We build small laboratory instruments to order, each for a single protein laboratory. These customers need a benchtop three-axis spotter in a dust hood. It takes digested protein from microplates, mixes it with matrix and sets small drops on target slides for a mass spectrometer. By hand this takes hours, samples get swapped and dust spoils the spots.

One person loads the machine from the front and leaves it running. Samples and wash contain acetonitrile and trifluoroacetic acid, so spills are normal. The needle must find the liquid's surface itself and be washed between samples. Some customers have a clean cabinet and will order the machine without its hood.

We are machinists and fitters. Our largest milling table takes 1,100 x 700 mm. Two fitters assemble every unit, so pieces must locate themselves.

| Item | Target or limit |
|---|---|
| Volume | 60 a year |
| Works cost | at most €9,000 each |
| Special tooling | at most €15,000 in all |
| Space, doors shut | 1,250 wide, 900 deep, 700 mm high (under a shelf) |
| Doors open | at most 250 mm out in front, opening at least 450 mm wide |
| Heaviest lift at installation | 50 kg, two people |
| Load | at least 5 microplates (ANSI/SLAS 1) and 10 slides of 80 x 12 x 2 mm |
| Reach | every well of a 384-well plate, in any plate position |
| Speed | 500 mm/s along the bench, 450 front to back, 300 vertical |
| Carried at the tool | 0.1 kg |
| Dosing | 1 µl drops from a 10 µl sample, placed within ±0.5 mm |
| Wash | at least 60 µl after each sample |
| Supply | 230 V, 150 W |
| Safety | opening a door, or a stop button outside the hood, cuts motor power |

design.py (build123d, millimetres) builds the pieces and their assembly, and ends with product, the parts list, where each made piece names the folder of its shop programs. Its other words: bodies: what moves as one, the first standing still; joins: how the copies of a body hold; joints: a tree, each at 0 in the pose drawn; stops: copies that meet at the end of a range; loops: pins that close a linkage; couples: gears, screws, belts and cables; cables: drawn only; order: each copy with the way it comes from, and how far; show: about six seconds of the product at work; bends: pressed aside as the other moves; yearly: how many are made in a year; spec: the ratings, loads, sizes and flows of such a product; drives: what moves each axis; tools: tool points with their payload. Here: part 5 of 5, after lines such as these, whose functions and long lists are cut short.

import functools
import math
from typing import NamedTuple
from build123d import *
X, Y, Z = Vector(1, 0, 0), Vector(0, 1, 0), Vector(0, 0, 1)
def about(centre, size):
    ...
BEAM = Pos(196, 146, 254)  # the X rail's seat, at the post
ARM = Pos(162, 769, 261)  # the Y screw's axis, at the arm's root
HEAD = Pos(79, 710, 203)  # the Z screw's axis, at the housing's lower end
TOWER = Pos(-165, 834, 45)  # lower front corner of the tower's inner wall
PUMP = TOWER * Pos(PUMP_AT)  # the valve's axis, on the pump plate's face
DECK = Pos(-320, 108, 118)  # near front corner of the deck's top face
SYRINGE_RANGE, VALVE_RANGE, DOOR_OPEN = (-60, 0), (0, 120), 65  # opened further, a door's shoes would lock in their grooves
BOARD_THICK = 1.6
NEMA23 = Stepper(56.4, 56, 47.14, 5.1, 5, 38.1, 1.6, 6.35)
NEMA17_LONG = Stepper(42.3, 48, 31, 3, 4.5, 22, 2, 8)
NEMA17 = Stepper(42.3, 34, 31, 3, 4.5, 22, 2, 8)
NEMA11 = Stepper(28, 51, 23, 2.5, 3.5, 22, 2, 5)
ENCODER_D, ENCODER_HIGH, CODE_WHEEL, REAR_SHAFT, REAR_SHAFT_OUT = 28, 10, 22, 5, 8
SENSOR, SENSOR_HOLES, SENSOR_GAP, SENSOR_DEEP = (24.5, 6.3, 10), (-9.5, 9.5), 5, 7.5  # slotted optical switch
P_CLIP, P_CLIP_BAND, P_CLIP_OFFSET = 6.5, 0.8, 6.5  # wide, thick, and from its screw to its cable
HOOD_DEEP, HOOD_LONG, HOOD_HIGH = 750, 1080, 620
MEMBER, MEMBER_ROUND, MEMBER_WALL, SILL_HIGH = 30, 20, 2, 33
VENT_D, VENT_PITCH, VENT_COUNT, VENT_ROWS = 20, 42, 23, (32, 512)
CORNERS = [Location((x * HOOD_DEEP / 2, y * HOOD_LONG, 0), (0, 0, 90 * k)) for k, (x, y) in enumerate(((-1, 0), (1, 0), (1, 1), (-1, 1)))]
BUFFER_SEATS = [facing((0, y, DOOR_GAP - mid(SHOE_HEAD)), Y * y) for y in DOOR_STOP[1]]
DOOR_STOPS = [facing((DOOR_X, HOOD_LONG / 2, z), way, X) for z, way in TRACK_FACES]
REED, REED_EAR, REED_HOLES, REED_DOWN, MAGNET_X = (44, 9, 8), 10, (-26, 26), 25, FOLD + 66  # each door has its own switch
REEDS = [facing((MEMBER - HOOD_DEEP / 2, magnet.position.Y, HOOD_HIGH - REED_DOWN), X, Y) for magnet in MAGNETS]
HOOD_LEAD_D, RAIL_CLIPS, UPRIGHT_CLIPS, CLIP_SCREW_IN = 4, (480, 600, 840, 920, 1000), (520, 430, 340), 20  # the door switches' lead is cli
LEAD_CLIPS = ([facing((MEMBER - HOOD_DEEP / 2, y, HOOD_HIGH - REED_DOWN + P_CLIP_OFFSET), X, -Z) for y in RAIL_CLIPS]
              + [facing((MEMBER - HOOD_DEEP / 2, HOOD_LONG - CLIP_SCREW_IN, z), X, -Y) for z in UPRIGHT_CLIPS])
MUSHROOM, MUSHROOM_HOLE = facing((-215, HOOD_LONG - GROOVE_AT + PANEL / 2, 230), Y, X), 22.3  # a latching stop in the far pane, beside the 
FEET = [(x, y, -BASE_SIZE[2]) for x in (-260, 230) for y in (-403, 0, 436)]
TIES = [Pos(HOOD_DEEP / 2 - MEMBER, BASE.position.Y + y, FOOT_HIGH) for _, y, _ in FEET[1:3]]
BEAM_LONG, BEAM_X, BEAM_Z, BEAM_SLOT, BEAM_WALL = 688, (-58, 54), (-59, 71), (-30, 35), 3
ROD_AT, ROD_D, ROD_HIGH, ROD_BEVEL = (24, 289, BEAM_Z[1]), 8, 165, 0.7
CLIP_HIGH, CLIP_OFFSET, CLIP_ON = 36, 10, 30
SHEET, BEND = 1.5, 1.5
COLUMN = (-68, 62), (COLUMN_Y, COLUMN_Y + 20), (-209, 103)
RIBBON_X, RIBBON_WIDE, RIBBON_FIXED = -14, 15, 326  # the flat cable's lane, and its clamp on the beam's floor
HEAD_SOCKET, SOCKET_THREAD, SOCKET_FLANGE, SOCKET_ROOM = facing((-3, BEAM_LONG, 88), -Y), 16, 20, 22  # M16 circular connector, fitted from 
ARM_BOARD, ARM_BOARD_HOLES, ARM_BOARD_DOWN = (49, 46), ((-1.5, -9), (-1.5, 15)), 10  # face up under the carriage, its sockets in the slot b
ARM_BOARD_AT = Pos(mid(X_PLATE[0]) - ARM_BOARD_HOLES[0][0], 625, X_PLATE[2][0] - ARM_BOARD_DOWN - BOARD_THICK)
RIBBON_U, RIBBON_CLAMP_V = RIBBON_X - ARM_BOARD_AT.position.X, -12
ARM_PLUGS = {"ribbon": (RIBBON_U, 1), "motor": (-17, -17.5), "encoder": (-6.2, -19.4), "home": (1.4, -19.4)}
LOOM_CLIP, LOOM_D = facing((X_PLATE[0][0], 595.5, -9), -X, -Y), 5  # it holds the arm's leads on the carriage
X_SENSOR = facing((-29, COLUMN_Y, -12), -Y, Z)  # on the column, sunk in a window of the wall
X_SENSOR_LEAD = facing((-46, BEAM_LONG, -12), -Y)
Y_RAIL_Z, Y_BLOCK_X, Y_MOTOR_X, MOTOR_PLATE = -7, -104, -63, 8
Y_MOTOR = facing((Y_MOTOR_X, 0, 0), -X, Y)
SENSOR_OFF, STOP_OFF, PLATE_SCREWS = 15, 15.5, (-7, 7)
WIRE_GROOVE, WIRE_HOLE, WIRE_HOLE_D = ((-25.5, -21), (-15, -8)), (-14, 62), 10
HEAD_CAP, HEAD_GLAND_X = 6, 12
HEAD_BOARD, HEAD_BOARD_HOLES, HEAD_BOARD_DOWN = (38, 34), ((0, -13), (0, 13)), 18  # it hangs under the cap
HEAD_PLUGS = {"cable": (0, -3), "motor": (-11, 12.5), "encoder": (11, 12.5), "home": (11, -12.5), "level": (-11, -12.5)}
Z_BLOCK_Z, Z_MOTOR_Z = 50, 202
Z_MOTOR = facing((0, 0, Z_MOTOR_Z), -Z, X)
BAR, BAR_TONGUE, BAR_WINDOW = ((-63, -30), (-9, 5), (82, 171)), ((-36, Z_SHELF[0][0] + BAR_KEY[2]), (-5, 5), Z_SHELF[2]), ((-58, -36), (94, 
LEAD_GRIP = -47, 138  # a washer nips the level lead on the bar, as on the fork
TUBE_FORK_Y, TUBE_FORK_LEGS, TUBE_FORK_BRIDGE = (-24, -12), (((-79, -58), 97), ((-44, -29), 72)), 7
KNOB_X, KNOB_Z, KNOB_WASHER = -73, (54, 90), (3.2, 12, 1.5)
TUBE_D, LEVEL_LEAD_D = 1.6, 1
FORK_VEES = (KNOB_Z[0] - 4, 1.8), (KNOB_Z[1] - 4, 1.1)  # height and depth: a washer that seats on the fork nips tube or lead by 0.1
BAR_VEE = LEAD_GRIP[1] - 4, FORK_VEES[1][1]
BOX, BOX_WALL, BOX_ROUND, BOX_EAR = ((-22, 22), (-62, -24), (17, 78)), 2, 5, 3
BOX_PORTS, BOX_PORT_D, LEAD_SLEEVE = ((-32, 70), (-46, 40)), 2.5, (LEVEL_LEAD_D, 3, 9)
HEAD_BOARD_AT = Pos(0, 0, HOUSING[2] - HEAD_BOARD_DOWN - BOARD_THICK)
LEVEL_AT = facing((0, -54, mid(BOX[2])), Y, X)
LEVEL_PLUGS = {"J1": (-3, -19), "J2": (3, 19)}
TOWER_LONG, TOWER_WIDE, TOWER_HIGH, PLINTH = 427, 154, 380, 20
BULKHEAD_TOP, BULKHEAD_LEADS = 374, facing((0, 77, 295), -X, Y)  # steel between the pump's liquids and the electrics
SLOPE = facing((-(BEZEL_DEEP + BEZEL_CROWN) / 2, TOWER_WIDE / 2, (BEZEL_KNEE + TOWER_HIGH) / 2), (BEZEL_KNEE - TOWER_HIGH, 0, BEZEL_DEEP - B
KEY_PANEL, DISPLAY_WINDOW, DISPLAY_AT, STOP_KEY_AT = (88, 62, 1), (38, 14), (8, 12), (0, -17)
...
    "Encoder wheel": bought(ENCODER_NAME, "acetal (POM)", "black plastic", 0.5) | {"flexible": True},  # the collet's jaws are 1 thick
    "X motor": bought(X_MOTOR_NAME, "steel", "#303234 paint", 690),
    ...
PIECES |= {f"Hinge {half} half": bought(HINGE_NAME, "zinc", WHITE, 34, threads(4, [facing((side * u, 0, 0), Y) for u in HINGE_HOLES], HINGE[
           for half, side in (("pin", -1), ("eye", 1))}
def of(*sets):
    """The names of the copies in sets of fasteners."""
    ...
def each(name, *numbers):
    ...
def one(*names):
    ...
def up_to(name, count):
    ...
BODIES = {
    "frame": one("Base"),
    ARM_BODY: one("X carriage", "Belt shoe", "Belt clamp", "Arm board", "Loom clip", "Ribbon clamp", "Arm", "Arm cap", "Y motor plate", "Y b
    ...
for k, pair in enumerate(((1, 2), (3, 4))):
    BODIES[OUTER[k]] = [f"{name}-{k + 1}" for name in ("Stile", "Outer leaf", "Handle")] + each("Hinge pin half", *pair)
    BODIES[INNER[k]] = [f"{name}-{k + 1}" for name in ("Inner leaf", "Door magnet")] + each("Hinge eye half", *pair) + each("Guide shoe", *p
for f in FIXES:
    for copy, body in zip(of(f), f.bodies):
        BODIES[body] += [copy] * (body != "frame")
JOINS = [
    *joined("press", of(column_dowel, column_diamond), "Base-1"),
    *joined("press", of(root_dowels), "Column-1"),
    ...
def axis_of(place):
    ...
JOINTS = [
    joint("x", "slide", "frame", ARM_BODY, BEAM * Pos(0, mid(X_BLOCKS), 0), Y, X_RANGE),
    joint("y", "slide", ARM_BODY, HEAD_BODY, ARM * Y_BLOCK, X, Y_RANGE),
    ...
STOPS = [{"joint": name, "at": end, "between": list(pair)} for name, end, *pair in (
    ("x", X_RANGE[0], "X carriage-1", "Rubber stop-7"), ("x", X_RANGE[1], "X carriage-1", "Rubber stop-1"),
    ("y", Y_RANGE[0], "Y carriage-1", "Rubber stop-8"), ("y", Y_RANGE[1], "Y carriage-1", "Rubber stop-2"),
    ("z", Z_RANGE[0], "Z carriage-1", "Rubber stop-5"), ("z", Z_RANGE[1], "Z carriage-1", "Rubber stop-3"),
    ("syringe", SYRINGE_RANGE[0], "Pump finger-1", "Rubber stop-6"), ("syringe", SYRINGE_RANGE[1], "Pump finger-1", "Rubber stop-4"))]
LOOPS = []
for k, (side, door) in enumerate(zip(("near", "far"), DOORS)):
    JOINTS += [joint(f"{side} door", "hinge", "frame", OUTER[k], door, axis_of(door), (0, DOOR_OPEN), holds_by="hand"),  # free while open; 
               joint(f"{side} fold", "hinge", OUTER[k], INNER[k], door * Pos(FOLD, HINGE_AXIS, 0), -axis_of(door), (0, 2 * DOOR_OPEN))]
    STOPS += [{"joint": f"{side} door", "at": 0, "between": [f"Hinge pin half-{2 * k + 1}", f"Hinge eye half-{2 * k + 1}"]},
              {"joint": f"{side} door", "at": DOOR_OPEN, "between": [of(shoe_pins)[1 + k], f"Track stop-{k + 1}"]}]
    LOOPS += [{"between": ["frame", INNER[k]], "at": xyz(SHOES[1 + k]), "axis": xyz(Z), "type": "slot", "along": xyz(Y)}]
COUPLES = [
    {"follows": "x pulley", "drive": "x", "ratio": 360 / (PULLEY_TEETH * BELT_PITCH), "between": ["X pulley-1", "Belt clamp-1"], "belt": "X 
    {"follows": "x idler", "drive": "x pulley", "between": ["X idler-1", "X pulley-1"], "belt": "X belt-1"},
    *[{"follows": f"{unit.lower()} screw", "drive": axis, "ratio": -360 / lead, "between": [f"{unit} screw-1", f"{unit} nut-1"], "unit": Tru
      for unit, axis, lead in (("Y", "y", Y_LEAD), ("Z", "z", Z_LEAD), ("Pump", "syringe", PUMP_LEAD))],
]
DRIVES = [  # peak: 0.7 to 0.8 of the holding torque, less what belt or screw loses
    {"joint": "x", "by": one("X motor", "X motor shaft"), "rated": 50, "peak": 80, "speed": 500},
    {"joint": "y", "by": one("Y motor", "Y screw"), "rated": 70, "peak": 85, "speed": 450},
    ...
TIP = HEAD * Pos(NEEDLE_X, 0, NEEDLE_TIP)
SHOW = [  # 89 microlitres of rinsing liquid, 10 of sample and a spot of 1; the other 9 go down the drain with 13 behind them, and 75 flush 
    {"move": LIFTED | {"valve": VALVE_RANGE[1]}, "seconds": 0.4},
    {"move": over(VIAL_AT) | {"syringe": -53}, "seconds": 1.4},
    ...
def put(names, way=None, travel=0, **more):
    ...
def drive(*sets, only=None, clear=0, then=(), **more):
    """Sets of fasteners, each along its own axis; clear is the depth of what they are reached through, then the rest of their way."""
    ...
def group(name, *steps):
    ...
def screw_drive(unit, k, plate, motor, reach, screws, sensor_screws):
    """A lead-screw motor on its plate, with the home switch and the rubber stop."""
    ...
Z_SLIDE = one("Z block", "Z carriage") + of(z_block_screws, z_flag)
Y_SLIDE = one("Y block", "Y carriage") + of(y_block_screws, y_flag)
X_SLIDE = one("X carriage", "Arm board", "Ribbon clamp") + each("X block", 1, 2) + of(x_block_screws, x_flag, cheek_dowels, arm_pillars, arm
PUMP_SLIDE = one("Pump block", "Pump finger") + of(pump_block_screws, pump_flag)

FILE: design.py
ORDER = [step for steps in (
    put("Base-1"), put(up_to("Rubber foot", len(FEET)), -Z, 25), drive(foot_screws, column_dowel, clear=20), put(up_to("Hood tie", len(TIES)), -Z, 8), drive(tie_bolts, clear=6),
    put(of(column_diamond), Z, 20), put("Column-1", Z, 20), drive(column_bolts),
    group("tower floor", put("Tower floor-1"), drive(wall_nuts, rear_nut, rim_nuts), put("Power supply-1", Z, 50), drive(supply_washers, supply_screws)),
    put("@tower floor", Z, 320), drive(floor_screws, *floor_earth, *column_earth, clear=40),
    group("tower wall", put("Tower wall-1"), drive(return_nuts, rail_nuts, inlet_nuts, well_nuts, earth_stud), put(of(standoffs), -Y, 14), put("Bulkhead grommet-1", -X, 8)),
    put("@tower wall", Z, 320), drive(wall_screws, rear_screw),
    put("Home switch-1", -Y, 15), drive(x_sensor_screws, root_dowels), put(one("Rubber stop", "Grommet"), -Y, 15), put("Head socket-1", Y, 40), put("Socket nut-1", -Y, 15),

    # Each lead nut is screwed down only when it sits on its screw, at the motor's end of the travel.
    group("z slide", put(one("Z rail", "Z block")), put("Z carriage-1", -X, 15), drive(z_block_screws, z_flag)),
    screw_drive("Z", 3, "Z motor plate-1", Z_MOTOR, 215, z_motor_screws, z_sensor_screws),
    group("foot", put("Head foot-1"), put(["End bearing outer ring-2", "End bearing inner ring-2"], Z, 10), put(["Needle guide-1", "Rubber stop-5"], Z, 12),
          drive(touch_pin, foot_dowels), put("Tube fork-1", Z, 10), put(each("Knob washer", 1, 2), -Y, 5), drive(tube_fork_screws, knobs)),
    group("cap", put("Head cap-1"), put("Strain relief-1", Z, 12), drive(head_pillars), put("Head board-1", -Z, 8), drive(head_board_screws)),
    group("sensor box", put("Sensor box-1"), put("Level board-1", Y, 35), drive(level_screws, clear=30), put("Lead sleeve-1", Y, 6)),
    group("bar", put("Needle bar-1"), put(each("Compression limiter", 1, 2), X, 20), put("Needle clamp-1", -Y, 16),
          drive(*level_terminal), put("Grip washer-1", -Y, 5), drive(grip_screw)),
    group("head", put("Z housing-1"), put("@z slide", -Z, 190),
          drive(z_rail_screws, only=(0, 4, 5, 6, 7, 8), clear=45), drive(z_rail_screws, only=(1, 2, 3), clear=45, aside={copy: [0, 0, 60] for copy in Z_SLIDE}),
          put("@Z drive", Z, 280), drive(z_plate_screws), put("Z nut-1", -Z, 90), drive(z_nut_screws, clear=65), put("@foot", -Z, 110), drive(head_foot_screws),
          put("@cap", Z, 30), drive(head_cap_screws),
          put("@bar", path=[[-14, 0, 0], [0, 60, 0]]), drive(bar_washers, bar_screws), put("@sensor box", -Y, 10), drive(box_screws, blank_screw)),

    group("y slide", put(one("Y rail", "Y block")), put("Y carriage-1", -Y, 15), drive(y_block_screws, clear=40), drive(y_flag)),
    screw_drive("Y", 2, "Y motor plate-1", ARM * Y_MOTOR, 410, y_motor_screws, y_sensor_screws),
    group("arm end", put("Y bearing plate-1"), put(["End bearing outer ring-1", "End bearing inner ring-1"], X, 10), put("Rubber stop-8", X, 10), put("Arm cap-1", -X, 10), drive(arm_cap_screws)),
    group("arm", put("Arm-1"), put("@y slide", -X, 400),
          drive(y_rail_screws, only=range(13), clear=45), drive(y_rail_screws, only=(13, 14), clear=45, aside={copy: [-100, 0, 0] for copy in Y_SLIDE}),
          put("@Y drive", X, 470), drive(y_plate_screws), put("Y nut-1", -X, 370), drive(y_nut_screws, clear=350), put("@arm end", -X, 20), drive(y_end_screws),
          put("Head mount-1", -Y, 10), drive(mount_screws), put(of(mount_dowels), -Y, 14), put("@head", -Y, 10), drive(housing_screws)),

    group("arm board", put("Arm board-1"), put("Ribbon clamp-1", Z, 8)),
    group("carriage", put(one("X rail") + each("X block", 1, 2)), put("X carriage-1", -X, 30), drive(x_block_screws, x_flag, cheek_dowels),
          drive(arm_pillars), put("@arm board", -Z, 8), drive(arm_board_screws)),
    group("gantry", put("Beam-1"), put("Ribbon clamp-2", path=[[0, 0, 35], [-70, 0, 0]]), put("@carriage", Y, 700),
          drive(x_rail_screws, only=range(10), clear=55), drive(x_rail_screws, only=(10, 11), clear=55, aside={copy: [0, -150, 0] for copy in X_SLIDE}),
          # The arm's three plugs go into their sockets through the beam's slot, with the head pushed out along the arm.
          put("@arm", -Y, 15), drive(cheek_screws), put("Loom clip-1", -X, 10), drive(loom_screw), put("Cable rod-1", Z, 14), put("Cable clip-1", Z, 35)),
    put("@gantry", -Y, 90), drive(column_main, column_side),
    group("idler wheel", put("X idler-1"), put(["Idler bearing outer ring-1", "Idler bearing inner ring-1"], X, 8), put("Idler spacer-1", -X, 10),
          put(["Idler bearing outer ring-2", "Idler bearing inner ring-2"], -X, 8)),
    group("idler", put("Idler fork-1"), put("@idler wheel", Y, 25), put(each("Idler shim", 1, 2), Y, 25), put("Idler axle-1", X, 26)),
    group("post", put("End post-1"), drive(beam_dowel), put(["Post cover-1", "Rubber stop-7"], Y, 15), drive(post_cover_screws), put("@idler", Y, 10), drive(tension_screws, clear=10)),
    put("@post", -Y, 40), drive(post_main, post_side, post_bolts, clear=10),
    group("x drive", put("Motor bracket-1"), put(one("X motor", "X motor shaft"), -X, 25), drive(x_motor_screws), put(one("X encoder", "Encoder wheel"), -X, 12),
          put("X pulley-1", X, 22), drive(pulley_screws)),
    put("@x drive", Y, 90), drive(bracket_screws),
    # The open belt is led round both wheels. With the idler run slack, its ends are drawn out of the slot and clamped on the shoe, which is then slid behind the carriage.
    group("belt shoe", put("Belt shoe-1"), put("Belt clamp-1", Z, 8), drive(clamp_screws)),
    put("X belt-1", in_place="threaded"), put("@belt shoe", path=[[0, -190, 0], [0, 0, -8], [-70, 0, 0]]), drive(belt_shoe_screws, then=[-Y * 190, -X * 40]),
    drive(lock_screws, clear=20), put("Access plate-1", -Y, 8), drive(access_screws), put("Head plug-1", -Y, 15),

    group("pump slide", put(one("Pump rail", "Pump block")), put("Pump finger-1", X, 10), drive(pump_block_screws, clear=35), drive(pump_flag)),
    screw_drive("Pump", 4, "Pump shelf-1", PUMP_MOTOR, 135, pump_motor_screws, pump_sensor_screws),
    group("pump floor", put("Pump floor-1"), put(["Screw bush-1", "Rubber stop-6"], Z, 12)),
    group("valve", put(one("Valve", "Valve rotor", "Valve stem")), put(one("Syringe barrel", "Syringe plunger"), -Z, 12), *[put(f"Tube fitting-{k + 1}", axis_of(FITTINGS[k]), 12) for k in range(2)]),
    group("pump", put("Pump plate-1"), put("@pump slide", X, 30),
          drive(pump_rail_screws, only=range(3)), drive(pump_rail_screws, only=(3, 4), aside={copy: [0, 0, SYRINGE_RANGE[0]] for copy in PUMP_SLIDE}),
          put("@Pump drive", Z, 135), drive(shelf_screws), put("Pump nut-1", -Z, 100), drive(pump_nut_screws, clear=80), put("@pump floor", -Z, 25), drive(pump_floor_screws),
          put(one("Valve motor", "Valve motor shaft"), X, 15), drive(valve_motor_screws), put(["Valve encoder-1", "Encoder wheel-5"], X, 12),
          put("@valve", -X, 15), drive(valve_screws, plunger_screw), put(up_to("Tube clip", 2), -X, 8)),
    group("bezel", put("Bezel-1"), drive(lug_inserts, bezel_inserts, pump_inserts), put("@pump", -X, 80), drive(pump_screws),
          put("Key panel-1", axis_of(SLOPE), 6), put("Display-1", -axis_of(SLOPE), 20), drive(display_screws),
          put("Stop key-1", axis_of(SLOPE), 26), put("Panel nut-1", -axis_of(SLOPE), 24), put(one("Door socket", "Stop socket"), Y, 26), put(each("Panel nut", 2, 3), -Y, 24)),
    put("@bezel", -X, 25), drive(bezel_screws, clear=20, then=[Y * TOWER_WIDE]),
    put("Controller board-1", Y, 145), drive(controller_screws),
    put("Mains inlet-1", X, 36), drive(inlet_screws), put(each("Data socket", 1, 2) + one("Fan"), -X, 12), drive(dsub_posts, fan_screws),
    *[drive(fan_nuts, only=(k, k + 2), clear=2, then=[Z * side * 12, -X * 25, Y * 110]) for k, side in enumerate((-1, 1))], drive(*earth_stack, clear=20, then=[Y * 110]),
    group("tube rail", put("Tube rail-1"), put("Rail bracket-1", -X, 25), put("Rail bracket-2", X, 25), drive(rail_set_screws)),
    put("@tube rail", -Y, 8), drive(rail_boss_screws, rail_tail_screws),
    group("tower cover", put("Tower cover-1"), drive(cover_stud), drive(*cover_stack, clear=6)),
    put("@tower cover", Y, 160), drive(cover_screws),

    put("Drip tray-1", -X, 420), drive(tray_screws, tray_post), put(up_to("Deck leg", len(LEGS)), Z, 25), drive(leg_bolts, leg_nuts, clear=20), put(up_to("Levelling nut", len(LEGS)), Z, 18),
    group("deck", put("Deck-1"), put(up_to("Nest post", len(NEST_POSTS)) + one("Rinse station", "Tube block", "Vial holder"), Z, 8),
          drive(holder_pins, nest_screws, rinse_screws, tube_block_screws, rack_screws), put("Drain barb-1", X, 12), put("Tube fitting-3", Z, 12), put("Tube fitting-5", -Z, 15)),
    put("@deck", -X, 330), drive(deck_screws),
    group("needle screw", put(of(needle_screw)), put(of(needle_nut), Y, 12)),
    put("Needle-1", Z, 235), put("@needle screw", -Y, 12), put("Tube fitting-4", Z, 12),
    put(each("Target holder", 1, 2) + up_to("Vial", len(VIALS)), Z, 14), put(each("Target slide", 1, 2), Z, 8),

    *[group(f"{side} door", put(f"Stile-{k + 1}"), drive(pivot_pins, only=(2 * k, 2 * k + 1)), put(f"Outer leaf-{k + 1}", -X, 10), drive(stile_screws, only=(2 * k, 2 * k + 1)),
            put(f"Handle-{k + 1}", -X, 8), drive(handle_screws, only=(2 * k, 2 * k + 1)),
            put(each("Hinge pin half", 2 * k + 1, 2 * k + 2) + each("Hinge eye half", 2 * k + 1, 2 * k + 2), X, 8), drive(outer_screws, only=range(4 * k, 4 * k + 4)),
            put(f"Inner leaf-{k + 1}", -X, 8), put(each("Guide shoe", 2 * k + 1, 2 * k + 2), X, 15), drive(inner_screws, only=range(8 * k, 8 * k + 8)),
            drive(shoe_pins, only=(2 * k, 2 * k + 1)), *[put(f"Door glide-{n + 1}", axis_of(SHOES[n]), 12) for n in (2 * k, 2 * k + 1)],
            put(f"Door magnet-{k + 1}", X, 8))
      for k, side in enumerate(("near", "far"))],
    *[group(f"{level} stop", put(f"Door stop-{k + 1}"), *[put(f"Door buffer-{2 * k + n + 1}", axis_of(DOOR_STOPS[k] * seat), 10) for n, seat in enumerate(BUFFER_SEATS)])
      for k, level in enumerate(("lower", "upper"))],
    group("rear sill", put("Rear sill-1"), put("Foot corner-2", -Y, 30), put("Foot corner-3", Y, 30), drive(sill_screws, only=(2, 3))),
    group("front sill", put("Front sill-1"), put("Foot corner-1", -Y, 30), put("Foot corner-4", Y, 30), drive(sill_screws, only=(6, 7)),
          put(each("Track stop", 1, 2), Z, 12), put(each("Pivot bush", 1, 2), Z, 14), put("@lower stop", Z, 8), drive(door_stop_screws, only=(0, 1))),
    group("rear top", put("Rear top rail-1"), put("Top corner-2", -Y, 30), put("Top corner-3", Y, 30), drive(top_rail_screws, only=(2, 3))),
    group("front top", put("Front top rail-1"), put("Top corner-1", -Y, 30), put("Top corner-4", Y, 30), drive(top_rail_screws, only=(6, 7)),
          put(each("Track stop", 3, 4), -Z, 12), put(each("Pivot bush", 3, 4), -Z, 14), put("@upper stop", -Z, 8), drive(door_stop_screws, only=(2, 3)),
          put(each("Door switch", 1, 2) + up_to("Lead clip", len(RAIL_CLIPS)), X, 8), drive(reed_screws, rail_clip_screws)),
    group("roof", put("@rear top"), put(each("End top rail", 1, 2), -X, 30), put("Roof panel-1", -X, 710), put("@front top", -X, 30), drive(top_rail_screws, only=(0, 1, 4, 5))),
    group("hood", put("@rear sill"), put(each("End sill", 1, 2), -X, 30), put("@front sill", -X, 30), drive(sill_screws, only=(0, 1, 4, 5)),
          put(up_to("Upright", 3) + one("Clip upright"), Z, 30), put(one("End panel", "Stop panel", "Rear panel"), Z, 570),
          put("@near door", Z, 20), put("@far door", Z, 20),  # the doors are hung half folded
          put("@roof", Z, 30), *[drive(upright_screws, only=(2 * k, 2 * k + 1), then=[corner.x_axis.direction * 40, -Z * HOOD_HIGH]) for k, corner in enumerate(CORNERS)],
          put(up_to("Lead clip", len(LEAD_CLIPS))[len(RAIL_CLIPS):], path=[[30, 0, 0], [0, -30, 0], [0, 0, -HOOD_HIGH]]),
          drive(upright_clip_screws, clear=20, then=[-Y * 30, -Z * HOOD_HIGH]),
          put(one("Emergency stop body", "Emergency stop head"), Y, 16), *[put(f"Emergency stop {part}-1", path=[[0, -30, 0], [0, 0, -HOOD_HIGH]]) for part in ("nut", "contacts")]),
    put("@hood", Z, 560), drive(tie_screws, clear=MEMBER), put("Plug well-1", X, 120), drive(well_screws, clear=110),
    # The two plugs come in with the hood on their leads, and are screwed on through the open far door
    put(each("Hood plug", 1, 2), path=[[0, 12, 0], [-60, 0, 0], [0, 0, -HOOD_HIGH]]),
) for step in steps]

# ---------------------------------------------------------------- cables and tubes
def way(body, datum, *points):
    """Points of a cable about a datum; a fourth entry is its direction there."""
    return [(body, (datum * Pos(p[:3])).position, (datum * Pos(p[3])).position - datum.position if p[3:] else None) for p in points]


def cable(d, finish, *stretches):
    points = [point for stretch in stretches for point in stretch]
    through = []
    for k, (body, at, heading) in enumerate(points):
        legs = [(b[1] - a[1]).normalized() for a, b in zip(points[max(k - 1, 0):k + 1], points[max(k, 1):k + 2])]
        through.append([body, xyz(at), xyz((heading or legs[0] + legs[-1]).normalized())])
    return {"d": d, "finish": finish, "through": through}


def tower(*points):
    return way("frame", TOWER, *points)


def room(*points):
    return way("frame", Pos(), *points)


def plug(name, along=0):
    """A lead's start on its plug of the controller."""
    return way("frame", TOWER * CONTROLLER_AT, *[(PLUGS[name][0] + along, PLUGS[name][1], z, Z) for z in (BOARD_THICK, 14)])


def bulkhead(k):
    """A lead's way through the grommet toward the pump; seven lie round its bore."""
    return way("frame", TOWER * BULKHEAD_LEADS * Rot(0, 0, k * 360 / 7), (6.5, 0, -14, Z), (6.5, 0, 6, Z))

def head_plug(name, along=0):
    return way(HEAD_BODY, HEAD * HEAD_BOARD_AT * Pos(along, 0), *[(*HEAD_PLUGS[name], z, Z) for z in (BOARD_THICK, 8)])


def arm_plug(name, lane, along=0, by=()):
    """A lead's start in its socket on the arm board, the points it goes by, and its lane through the clip on the carriage."""
    (u, v), high = ARM_PLUGS[name], BOARD_THICK + (2.5 if name == "motor" else 1.5)
    return (way(ARM_BODY, BEAM * ARM_BOARD_AT, *[(u + along, at, high, -Y) for at in (v - 2, -ARM_BOARD[1] / 2 - 1)])
            + way(ARM_BODY, BEAM, *by) + in_clip(ARM_BODY, BEAM * LOOM_CLIP * Pos(lane[0], 0, lane[1]), LOOM_D, Z))


def in_clip(body, place, bore, heading):
    """A cable's straight run through a P-clip."""
    centre = (place * Pos(P_CLIP_OFFSET, 0, bore / 2 + P_CLIP_BAND)).position
    return [(body, centre + heading * along, heading) for along in about(0, P_CLIP)]


def in_vee(k, d, heading):
    """A tube's or lead's run through a groove of the fork."""
    z, deep = FORK_VEES[k]
    return way(HEAD_BODY, HEAD, *[(x, TUBE_FORK_Y[0] + deep - d / math.sqrt(2), z, heading) for x in (-82, -57)[::int(heading.X)]])


def in_bar():
    """The level lead's run under its washer on the needle bar."""
    z, deep = BAR_VEE
    return way(SLIDE_BODY, HEAD, *[(x, BAR[1][0] + deep - LEVEL_LEAD_D / math.sqrt(2), z, X) for x in about(LEAD_GRIP[0], KNOB_WASHER[1] + 2)])


def hood_socket(name, *heights, heading=Z, along=0):
    return way("frame", TOWER * HOOD_SOCKETS[name], *[(along, 0, z, heading) for z in heights])


def at_rear(name, u, v, deep, heading=Z):
    return way("frame", TOWER * REAR[name], (u, v, -deep, heading))


def terminal(k):
    return way("frame", TOWER * Pos(SUPPLY_AT), (SUPPLY[0] / 2 - 9, TERMINALS[k], 19.5, -Z))


def port(k, out=False):
    """A tube's end in a fitting, and its run through it."""
    return way(SLIDE_BODY if k == 3 else "frame", FITTINGS[k], *[(0, 0, z, Z if out else -Z) for z in ((0, 22) if out else (22, 0))])


def tag(ring, side):
    """A lead's end on one side of a ring terminal."""
    return [(ring.bodies[0], (ring.seats[0] * Pos(0, 0, RINGS[TAG] / 2)).position + side * ring.d, None)]


def reed(k, end):
    return way("frame", REEDS[k], (end * REED[0] / 2, 0, 6, X))


LEAD, LOOM, BLACK, TUBING, EARTH = "grey plastic", "#eeeeea plastic", "black rubber", "white plastic", "#9bb830 plastic"
# Liquid: reservoir, valve and syringe, union on the deck, fork on the head, needle; the rinse station drains by a hose.
# Mains, 100 to 240 V, 2.5 A fuse: inlet with switch and fuse to the supply; earth from the inlet to the stud, and from there a lead each to the supply, the cover,
# the column, and the floor with the base. Motor bracket, beam and post are bolted to the column's earth by bare faces.
# 24 V, 6.5 A from the supply: controller, fan, and through the force-guided relay K1 the five stepper drivers (TMC2660C, 2.8 A; the program sets each current, and halves it at rest).
# Plug "stop" takes the stop key and, by the stop socket, the latching button outside the hood; plug "door" takes both door switches by the door socket. They are of two series, and each has a lead of its own,
# so a short in one leaves the other working. All four lie in series with K1's coil, which holds itself by its second contact: after a stop only a new start command charges the drivers'
# capacitors through a resistor and closes it again. The same chain disables the drivers directly, and the microcontroller reads it and the drivers' rail, so it finds a stuck contact.
# 5 V, 1 A from the controller's converter: microcontroller, serial port, bus, display, encoders, home switches and level board.
# X motor, 2 A: plug "x"; its encoder and switch have plugs of their own. Y motor, 1.5 A, encoder and switch: a plug each on the arm board, and from there to plug "arm" by a
# high-flex flat cable (14 ways of 1 A, two for each motor lead; 0.3 thick on a cambered steel strip that carries its upper run, clamped at both ends, and drawn as its two edges).
# Z motor, 1.5 A, encoder, switch and level board: a plug each on the head board, and from its screw terminals by the black cable and the socket in the tower's wall to plug "head".
# Pump motor, 1.5 A, valve motor, 0.7 A, their encoders and the pump's switch: a plug each. No motor plug fits a 5 V socket.
CABLES = [
    cable(5, LEAD, plug("head"), tower((150, 50, 312), (240, 62, 322), (335, 62, 305)), way("frame", BEAM * HEAD_SOCKET, (0, 0, -32, Z), (0, 0, -16, Z))),
    cable(6.5, BLACK, way("frame", BEAM * HEAD_SOCKET, (0, 0, 20, Z), (0, 0, HEAD_PLUG_OUT, Z)),
          room((208, 720, 338), (222, 600, 368), (221, 480, 418)), way("frame", BEAM * Pos(ROD_AT) * Pos(0, CLIP_OFFSET, ROD_HIGH - CLIP_ON), (0, 0, 0, Z), (0, 0, CLIP_HIGH, Z)),
          room((245, 425, 518), (272, 385, 496), (286, 345, 451), (280, 335, 403), (258, 372, 372), (238, 450, 384), (221, 540, 438), (187, 620, 502)),
          way(HEAD_BODY, HEAD_GLAND, (42, -30, 66), (0, 0, HEAD_GLAND_HIGH, -Z), (0, 0, -HEAD_CAP - HEAD_BOARD_DOWN, -Z))),
    *[cable(2, LEAD, head_plug("motor", u), way(HEAD_BODY, HEAD, (u - 13, 16, 263), (u - 16, 19.3, 256, -Z), (u - 16, 19.3, 248, -Z), (u - 14, 16, Z_MOTOR_Z + NEMA17.length, -Z)))
      for u in (-2.5, 2.5)],  # a twisted pair for each phase
    cable(1.6, LEAD, head_plug("encoder"), way(HEAD_BODY, HEAD, (14.5, 16, 263), (18, 19.3, 256, -Z), (18, 19.3, 248, -Z), (16, 8, Z_MOTOR_Z + NEMA17.length + ENCODER_HIGH / 2, -Y))),
    cable(1.5, LEAD, head_plug("home"), way(HEAD_BODY, HEAD, (7, -16, 263), (3, -19.3, 256), (-5, -19.3, 246), (-17, -11, 243), (-23.5, -9.3, 237, -Z), (-23.5, -9.3, 194, -Z),
                                            (-15, -11, 188), (2, -11, 188), (11, 0, 188), (5, 11.85, 189))),
    *[cable(1.5, LEAD, head_plug("level", u), way(HEAD_BODY, HEAD * Pos(0, -u), (-17, -12.2, 263), (-23.3, -12.2, 255, -Z), (-23.3, -12.2, 194, -Z)),
            way(HEAD_BODY, HEAD * Pos(u, 0), (-17, -18.5, 180, -Z), (-15, -18.5, 72, -Z), (WIRE_HOLE[0], -25, WIRE_HOLE[1], -Y)),
            way(HEAD_BODY, HEAD * LEVEL_AT * Pos(u, 0), *[(*LEVEL_PLUGS["J1"], z, -Z) for z in (12, BOARD_THICK)]))
      for u in (-0.9, 0.9)],  # 5 V with the signal, and their return
    cable(LEVEL_LEAD_D, BLACK, way(HEAD_BODY, HEAD * LEVEL_AT, (*LEVEL_PLUGS["J2"], BOARD_THICK, Z)), way(HEAD_BODY, HEAD * LEVEL_LEAD, (0, 0, -4, Z), (0, 0, LEAD_SLEEVE[2] - BOX_WALL, Z)),
          way(HEAD_BODY, HEAD, (-10, -36, 3), (-36, -31, 30), (-48, -28, 76)), in_vee(1, LEVEL_LEAD_D, -X),
          way(HEAD_BODY, HEAD, (-92, -40, 84), (-88, -84, 88), (-80, -102, 122), (-76, -76, 152), (-76, -28, 142)),  # a high-flex loop between its two grips
          in_bar(), way(SLIDE_BODY, HEAD, (-35, -11, 134.3), (-32, -14, 140, Z), (-39, -11.5, 150)), tag(level_terminal[1], -Z)),
    *[cable(0.3, "#d8d8d2 plastic", plug("arm", u), tower((200 + u, 40, 262), (250 + u, 40, 190), (325 + u, 50, 160)),
            way("frame", BEAM * Pos(RIBBON_X + u, 0, 0), (0, COLUMN[1][1] + 4, -50, -Y), (0, BEAM_LONG - 4, -50, -Y), (0, 640, -55, -Y)),
            way("frame", RIBBON_CLAMPS[1], (u, 0, 1, -Y), (u, -17, 1, -Y), (u, -30.5, 14.5, Z), (u, -17, 28, Y)),
            way(ARM_BODY, RIBBON_CLAMPS[0], (u, -4, 1, Y), (u, 4, 1, Y), (u, ARM_PLUGS["ribbon"][1] - RIBBON_CLAMP_V - 2, 1, Y)))
      for u in about(0, RIBBON_WIDE - 1)],
    *[cable(2, LEAD, arm_plug("motor", (v, 1), -2 * v), way(ARM_BODY, ARM, (Y_MOTOR_X + NEMA17_LONG.length - 5, -NEMA17_LONG.side / 2, 8 + v, Y))) for v in (-1, 1)],
    cable(1.6, LEAD, arm_plug("encoder", (0.9, -1)), way(ARM_BODY, ARM, (Y_MOTOR_X + NEMA17_LONG.length + ENCODER_HIGH / 2, -19, 0, Y))),
    cable(1.2, LEAD, arm_plug("home", (-0.8, -1.2), by=[(-33, 591, -25.5)]), way(ARM_BODY, ARM, (-2.2, -22, 2, Y), (-2.2, 3, 8), (-3, 14, 19), (-15, 23, 20.5, -X), (-72, 23, 20.5, -X), (-77.5, 17, 19.5, -Y), (-76, 6, SENSOR_OFF, -Y))),
    cable(4, LEAD, plug("x"), tower((212, 54, 302), (275, 64, 308), (300, 66, 251 + NEMA23.side / 2, -Z))),
    cable(2.5, LEAD, plug("x encoder"), tower((240, 70, 264), (262, 104, 252), (276, 85, 251, -Y))),
    cable(2, LEAD, plug("x home"), tower((255, 45, 212), (304, 42, 197)), way("frame", BEAM * X_SENSOR_LEAD, (0, 0, -24, Z), (0, 0, 2, Z)), way("frame", BEAM * X_SENSOR, (0, -SENSOR[1] / 2, 5))),
    cable(4, LEAD, plug("valve"), tower((42, 62, 290)), bulkhead(2), way("frame", PUMP, (48, 0, NEMA11.side / 2, -Z))),
    cable(4, LEAD, plug("pump"), tower((55, 60, 298)), bulkhead(3), way("frame", PUMP, (56, -22, 28), (58, -28, -10), (68, -14, -48), (PUMP_SCREW_X + NEMA17.side / 2, 0, -55, -X))),
    cable(2.5, LEAD, plug("valve encoder"), tower((70, 70, 215), (35, 86, 285)), bulkhead(0), way("frame", PUMP, (62, 24, 28), (62, 29, 8), (62, 19, 0, -Y))),
    cable(2.5, LEAD, plug("pump encoder"), tower((45, 60, 210), (30, 80, 280)), bulkhead(1), way("frame", PUMP, (58, 26, 24), (56, 32, -8), (60, 12, -30), (PUMP_SCREW_X + 19, 0, -33, -X))),
    cable(2, LEAD, plug("pump home"), tower((55, 50, 215), (32, 66, 290)), bulkhead(4), way("frame", PUMP, (60, -30, 30), (62, -34, -20), (66, -10, -78)), way("frame", PUMP * PUMP_SENSOR, (0, SENSOR[1] / 2, 5, -Y))),
    cable(3, LEAD, plug("panel"), tower((85, 75, 225), (42, 74, 298)), bulkhead(5), way("frame", TOWER * SLOPE * Pos(DISPLAY_AT), (0, 0, -DISPLAY_IN - BOARD_THICK, Z))),
    cable(2.5, LEAD, plug("stop"), tower((100, 90, 225), (45, 86, 300)), bulkhead(6), way("frame", TOWER * SLOPE * Pos(STOP_KEY_AT), (2.5, 0, -23, Z))),
    cable(2.5, LEAD, way("frame", TOWER * SLOPE * Pos(STOP_KEY_AT), (-2.5, 0, -23, -Z)), tower((-42, 98, 300), (-42, 110, 276)), hood_socket("stop", -23)),  # two cores: one through the key, one past it
    *[cable(1.3, colour, plug("fan", u), tower((260, 75 + u, 335), (370, 100 + u, 345)), at_rear("fan", 26 + u, 27, SHEET + FAN[1])) for u, colour in ((-1.25, "red plastic"), (1.25, "black plastic"))],
    cable(2.5, LEAD, plug("door"), tower((135, 85, 215), (55, 80, 290)), way("frame", TOWER * BULKHEAD_LEADS, (0, 0, -14, Z), (0, 0, 8, Z)), tower((-32, 95, 298)), hood_socket("door", -23)),
    cable(3, LEAD, plug("serial"), tower((230, 62, 150), (360, 68, 148)), at_rear("serial", 0, 0, 12)),
    cable(3, LEAD, plug("bus"), tower((245, 75, 180), (360, 68, 198)), at_rear("bus", 0, 0, 12)),
    *[cable(2.2, colour, plug("supply", u), tower((216 + u, 45, 160), (205, 85 + TERMINALS[k], 70)), terminal(k))
      for u, k, colour in ((2.5, 5, "red plastic"), (-2.5, 4, "black plastic"))],  # on the controller, plus is the rear pole, in line with the fuse
    *[cable(2.5, colour, at_rear("inlet", u, -15.5, 32, -Z), tower((340, 95 + u, 68), (235, 85 + TERMINALS[k], 48)), terminal(k)) for u, k, colour in ((-7, 0, "brown plastic"), (7, 1, "blue plastic"))],
    cable(2.5, EARTH, at_rear("inlet", 0, -11.5, 32, -Z), tower((378, 90, 100), (400, 64, 108)), tag(earth_stack[1], -Z)),
    cable(2.5, EARTH, tag(earth_stack[3], Z), tower((380, 70, 134), (250, 76, 75)), terminal(2)),
    cable(2.5, EARTH, tag(earth_stack[4], Y), tower((385, 95, 135), (300, 105, 105), (262, 125, 135), (300, 140, 160)), tag(cover_stack[1], Z)),  # long enough to lay the cover aside
    cable(2.5, EARTH, tag(earth_stack[5], -Y), tower((412, 38, 132), (390, 26, 152)), tag(column_earth[1], -Z)),
    cable(2.5, EARTH, tag(earth_stack[6], -Z), tower((408, 56, 80), (385, 56, 22)), tag(floor_earth[1], X)),
    cable(HOOD_LEAD_D, LOOM, reed(0, 1), *[in_clip("frame", clip, HOOD_LEAD_D, Y) for clip in LEAD_CLIPS[:2]], reed(1, -1)),  # two cores: one through each switch, one back
    cable(HOOD_LEAD_D, LOOM, reed(1, 1), *[in_clip("frame", clip, HOOD_LEAD_D, Y if k < len(RAIL_CLIPS) else -Z) for k, clip in enumerate(LEAD_CLIPS) if k > 1],
          room((-310, 1052, 305, X), (-235, 1050, 338)), hood_socket("door", HOOD_PLUG[1], SOCKET_NOSE[1] + 4, heading=-Z)),
    *[cable(2, LOOM, hood_socket("stop", SOCKET_NOSE[1] + 4, HOOD_PLUG[1], along=side), room((-205 + 12 * side, 1042, 295)),
            way("frame", MUSHROOM, (side * 34, -16, -CONTACT_WIRE, Y), *[(side * (CONTACT_BLOCK[0] / 2 - deep), 0, -CONTACT_WIRE, -X * side) for deep in (0, 6)])) for side in (-1, 1)],
    cable(TUBE_D, TUBING, port(0, out=True), room((-266, 858, 300), (-262, 822, 200), (-240, 790, 95), (-180, 680, 85), (-100, 480, 78)), port(4)),
    cable(TUBE_D, TUBING, port(2, out=True), room((-58, 350, 200), (-38, 400, 236), (-19, 580, 249)), in_vee(0, TUBE_D, X),
          way(HEAD_BODY, HEAD, (-50, -34, 56), (-50, -78, 100), (-51, -92, 170), (-51, -62, 230), (-51, -16, 232)), port(3)),
    cable(TUBE_D, TUBING, port(1, out=True), way("frame", PUMP, (-17, 50, 18), (-20, 56, -10), (-12, 34, -70)), *[way("frame", PUMP * clip, (0, 0, TUBE_CLIP[2] - 2, -X)) for clip in TUBE_CLIPS],
          room((-262, 955, 95), (-255, 995, 70), (-150, 1012, 62), (280, 1012, 62), (340, 1002, SILL_HIGH + VENT_ROWS[0], X), (385, 1002, SILL_HIGH + VENT_ROWS[0], X))),
    cable(8, "clear", way("frame", DECK * DRAIN_PORT, (0, 0, 17, Z), (0, 0, 32, Z)), room((45, 436, 116), (110, 450, 70), (280, 456, 62), (340, 456, SILL_HIGH + VENT_ROWS[0], X), (385, 456, SILL_HIGH + VENT_ROWS[0], X))),
]

product = {
    "name": "A three-axis MALDI target spotter in its dust hood",
    "yearly": 60,
    "pieces": PIECES,
    "bodies": BODIES,
    "joins": JOINS,
    "joints": JOINTS,
    "stops": STOPS,
    "loops": LOOPS,
    "couples": COUPLES,
    "drives": DRIVES,
    "bends": [[f"Door buffer-{k + 1}", f"Guide shoe-{n}"] for k, n in enumerate((2, 3, 4, 1))],
    "tools": [{"on": "Needle-1", "at": xyz(TIP), "payload_kg": 0.1}],
    "cables": CABLES,
    "order": ORDER,
    "show": SHOW,
    "spec": {
        "size": [HOOD_LONG, None, HOOD_HIGH],
        "grams": 62500,  # 40 kg for the robot, and an estimate of 22.5 for the hood
        "volts": 230,
        "watts": 150,
        "flows": [{"of": "water", "bar": 3, "in": xyz(FITTINGS[k] * Pos(0, 0, 18)), "out": xyz(PUMP * Pos(SYRINGE_X, 0, -25)),
                   "open": {"valve": VALVE_RANGE[k]}, "shut": {"valve": VALVE_RANGE[1 - k]}, "bore": 0.7} for k in range(2)],
    },
}
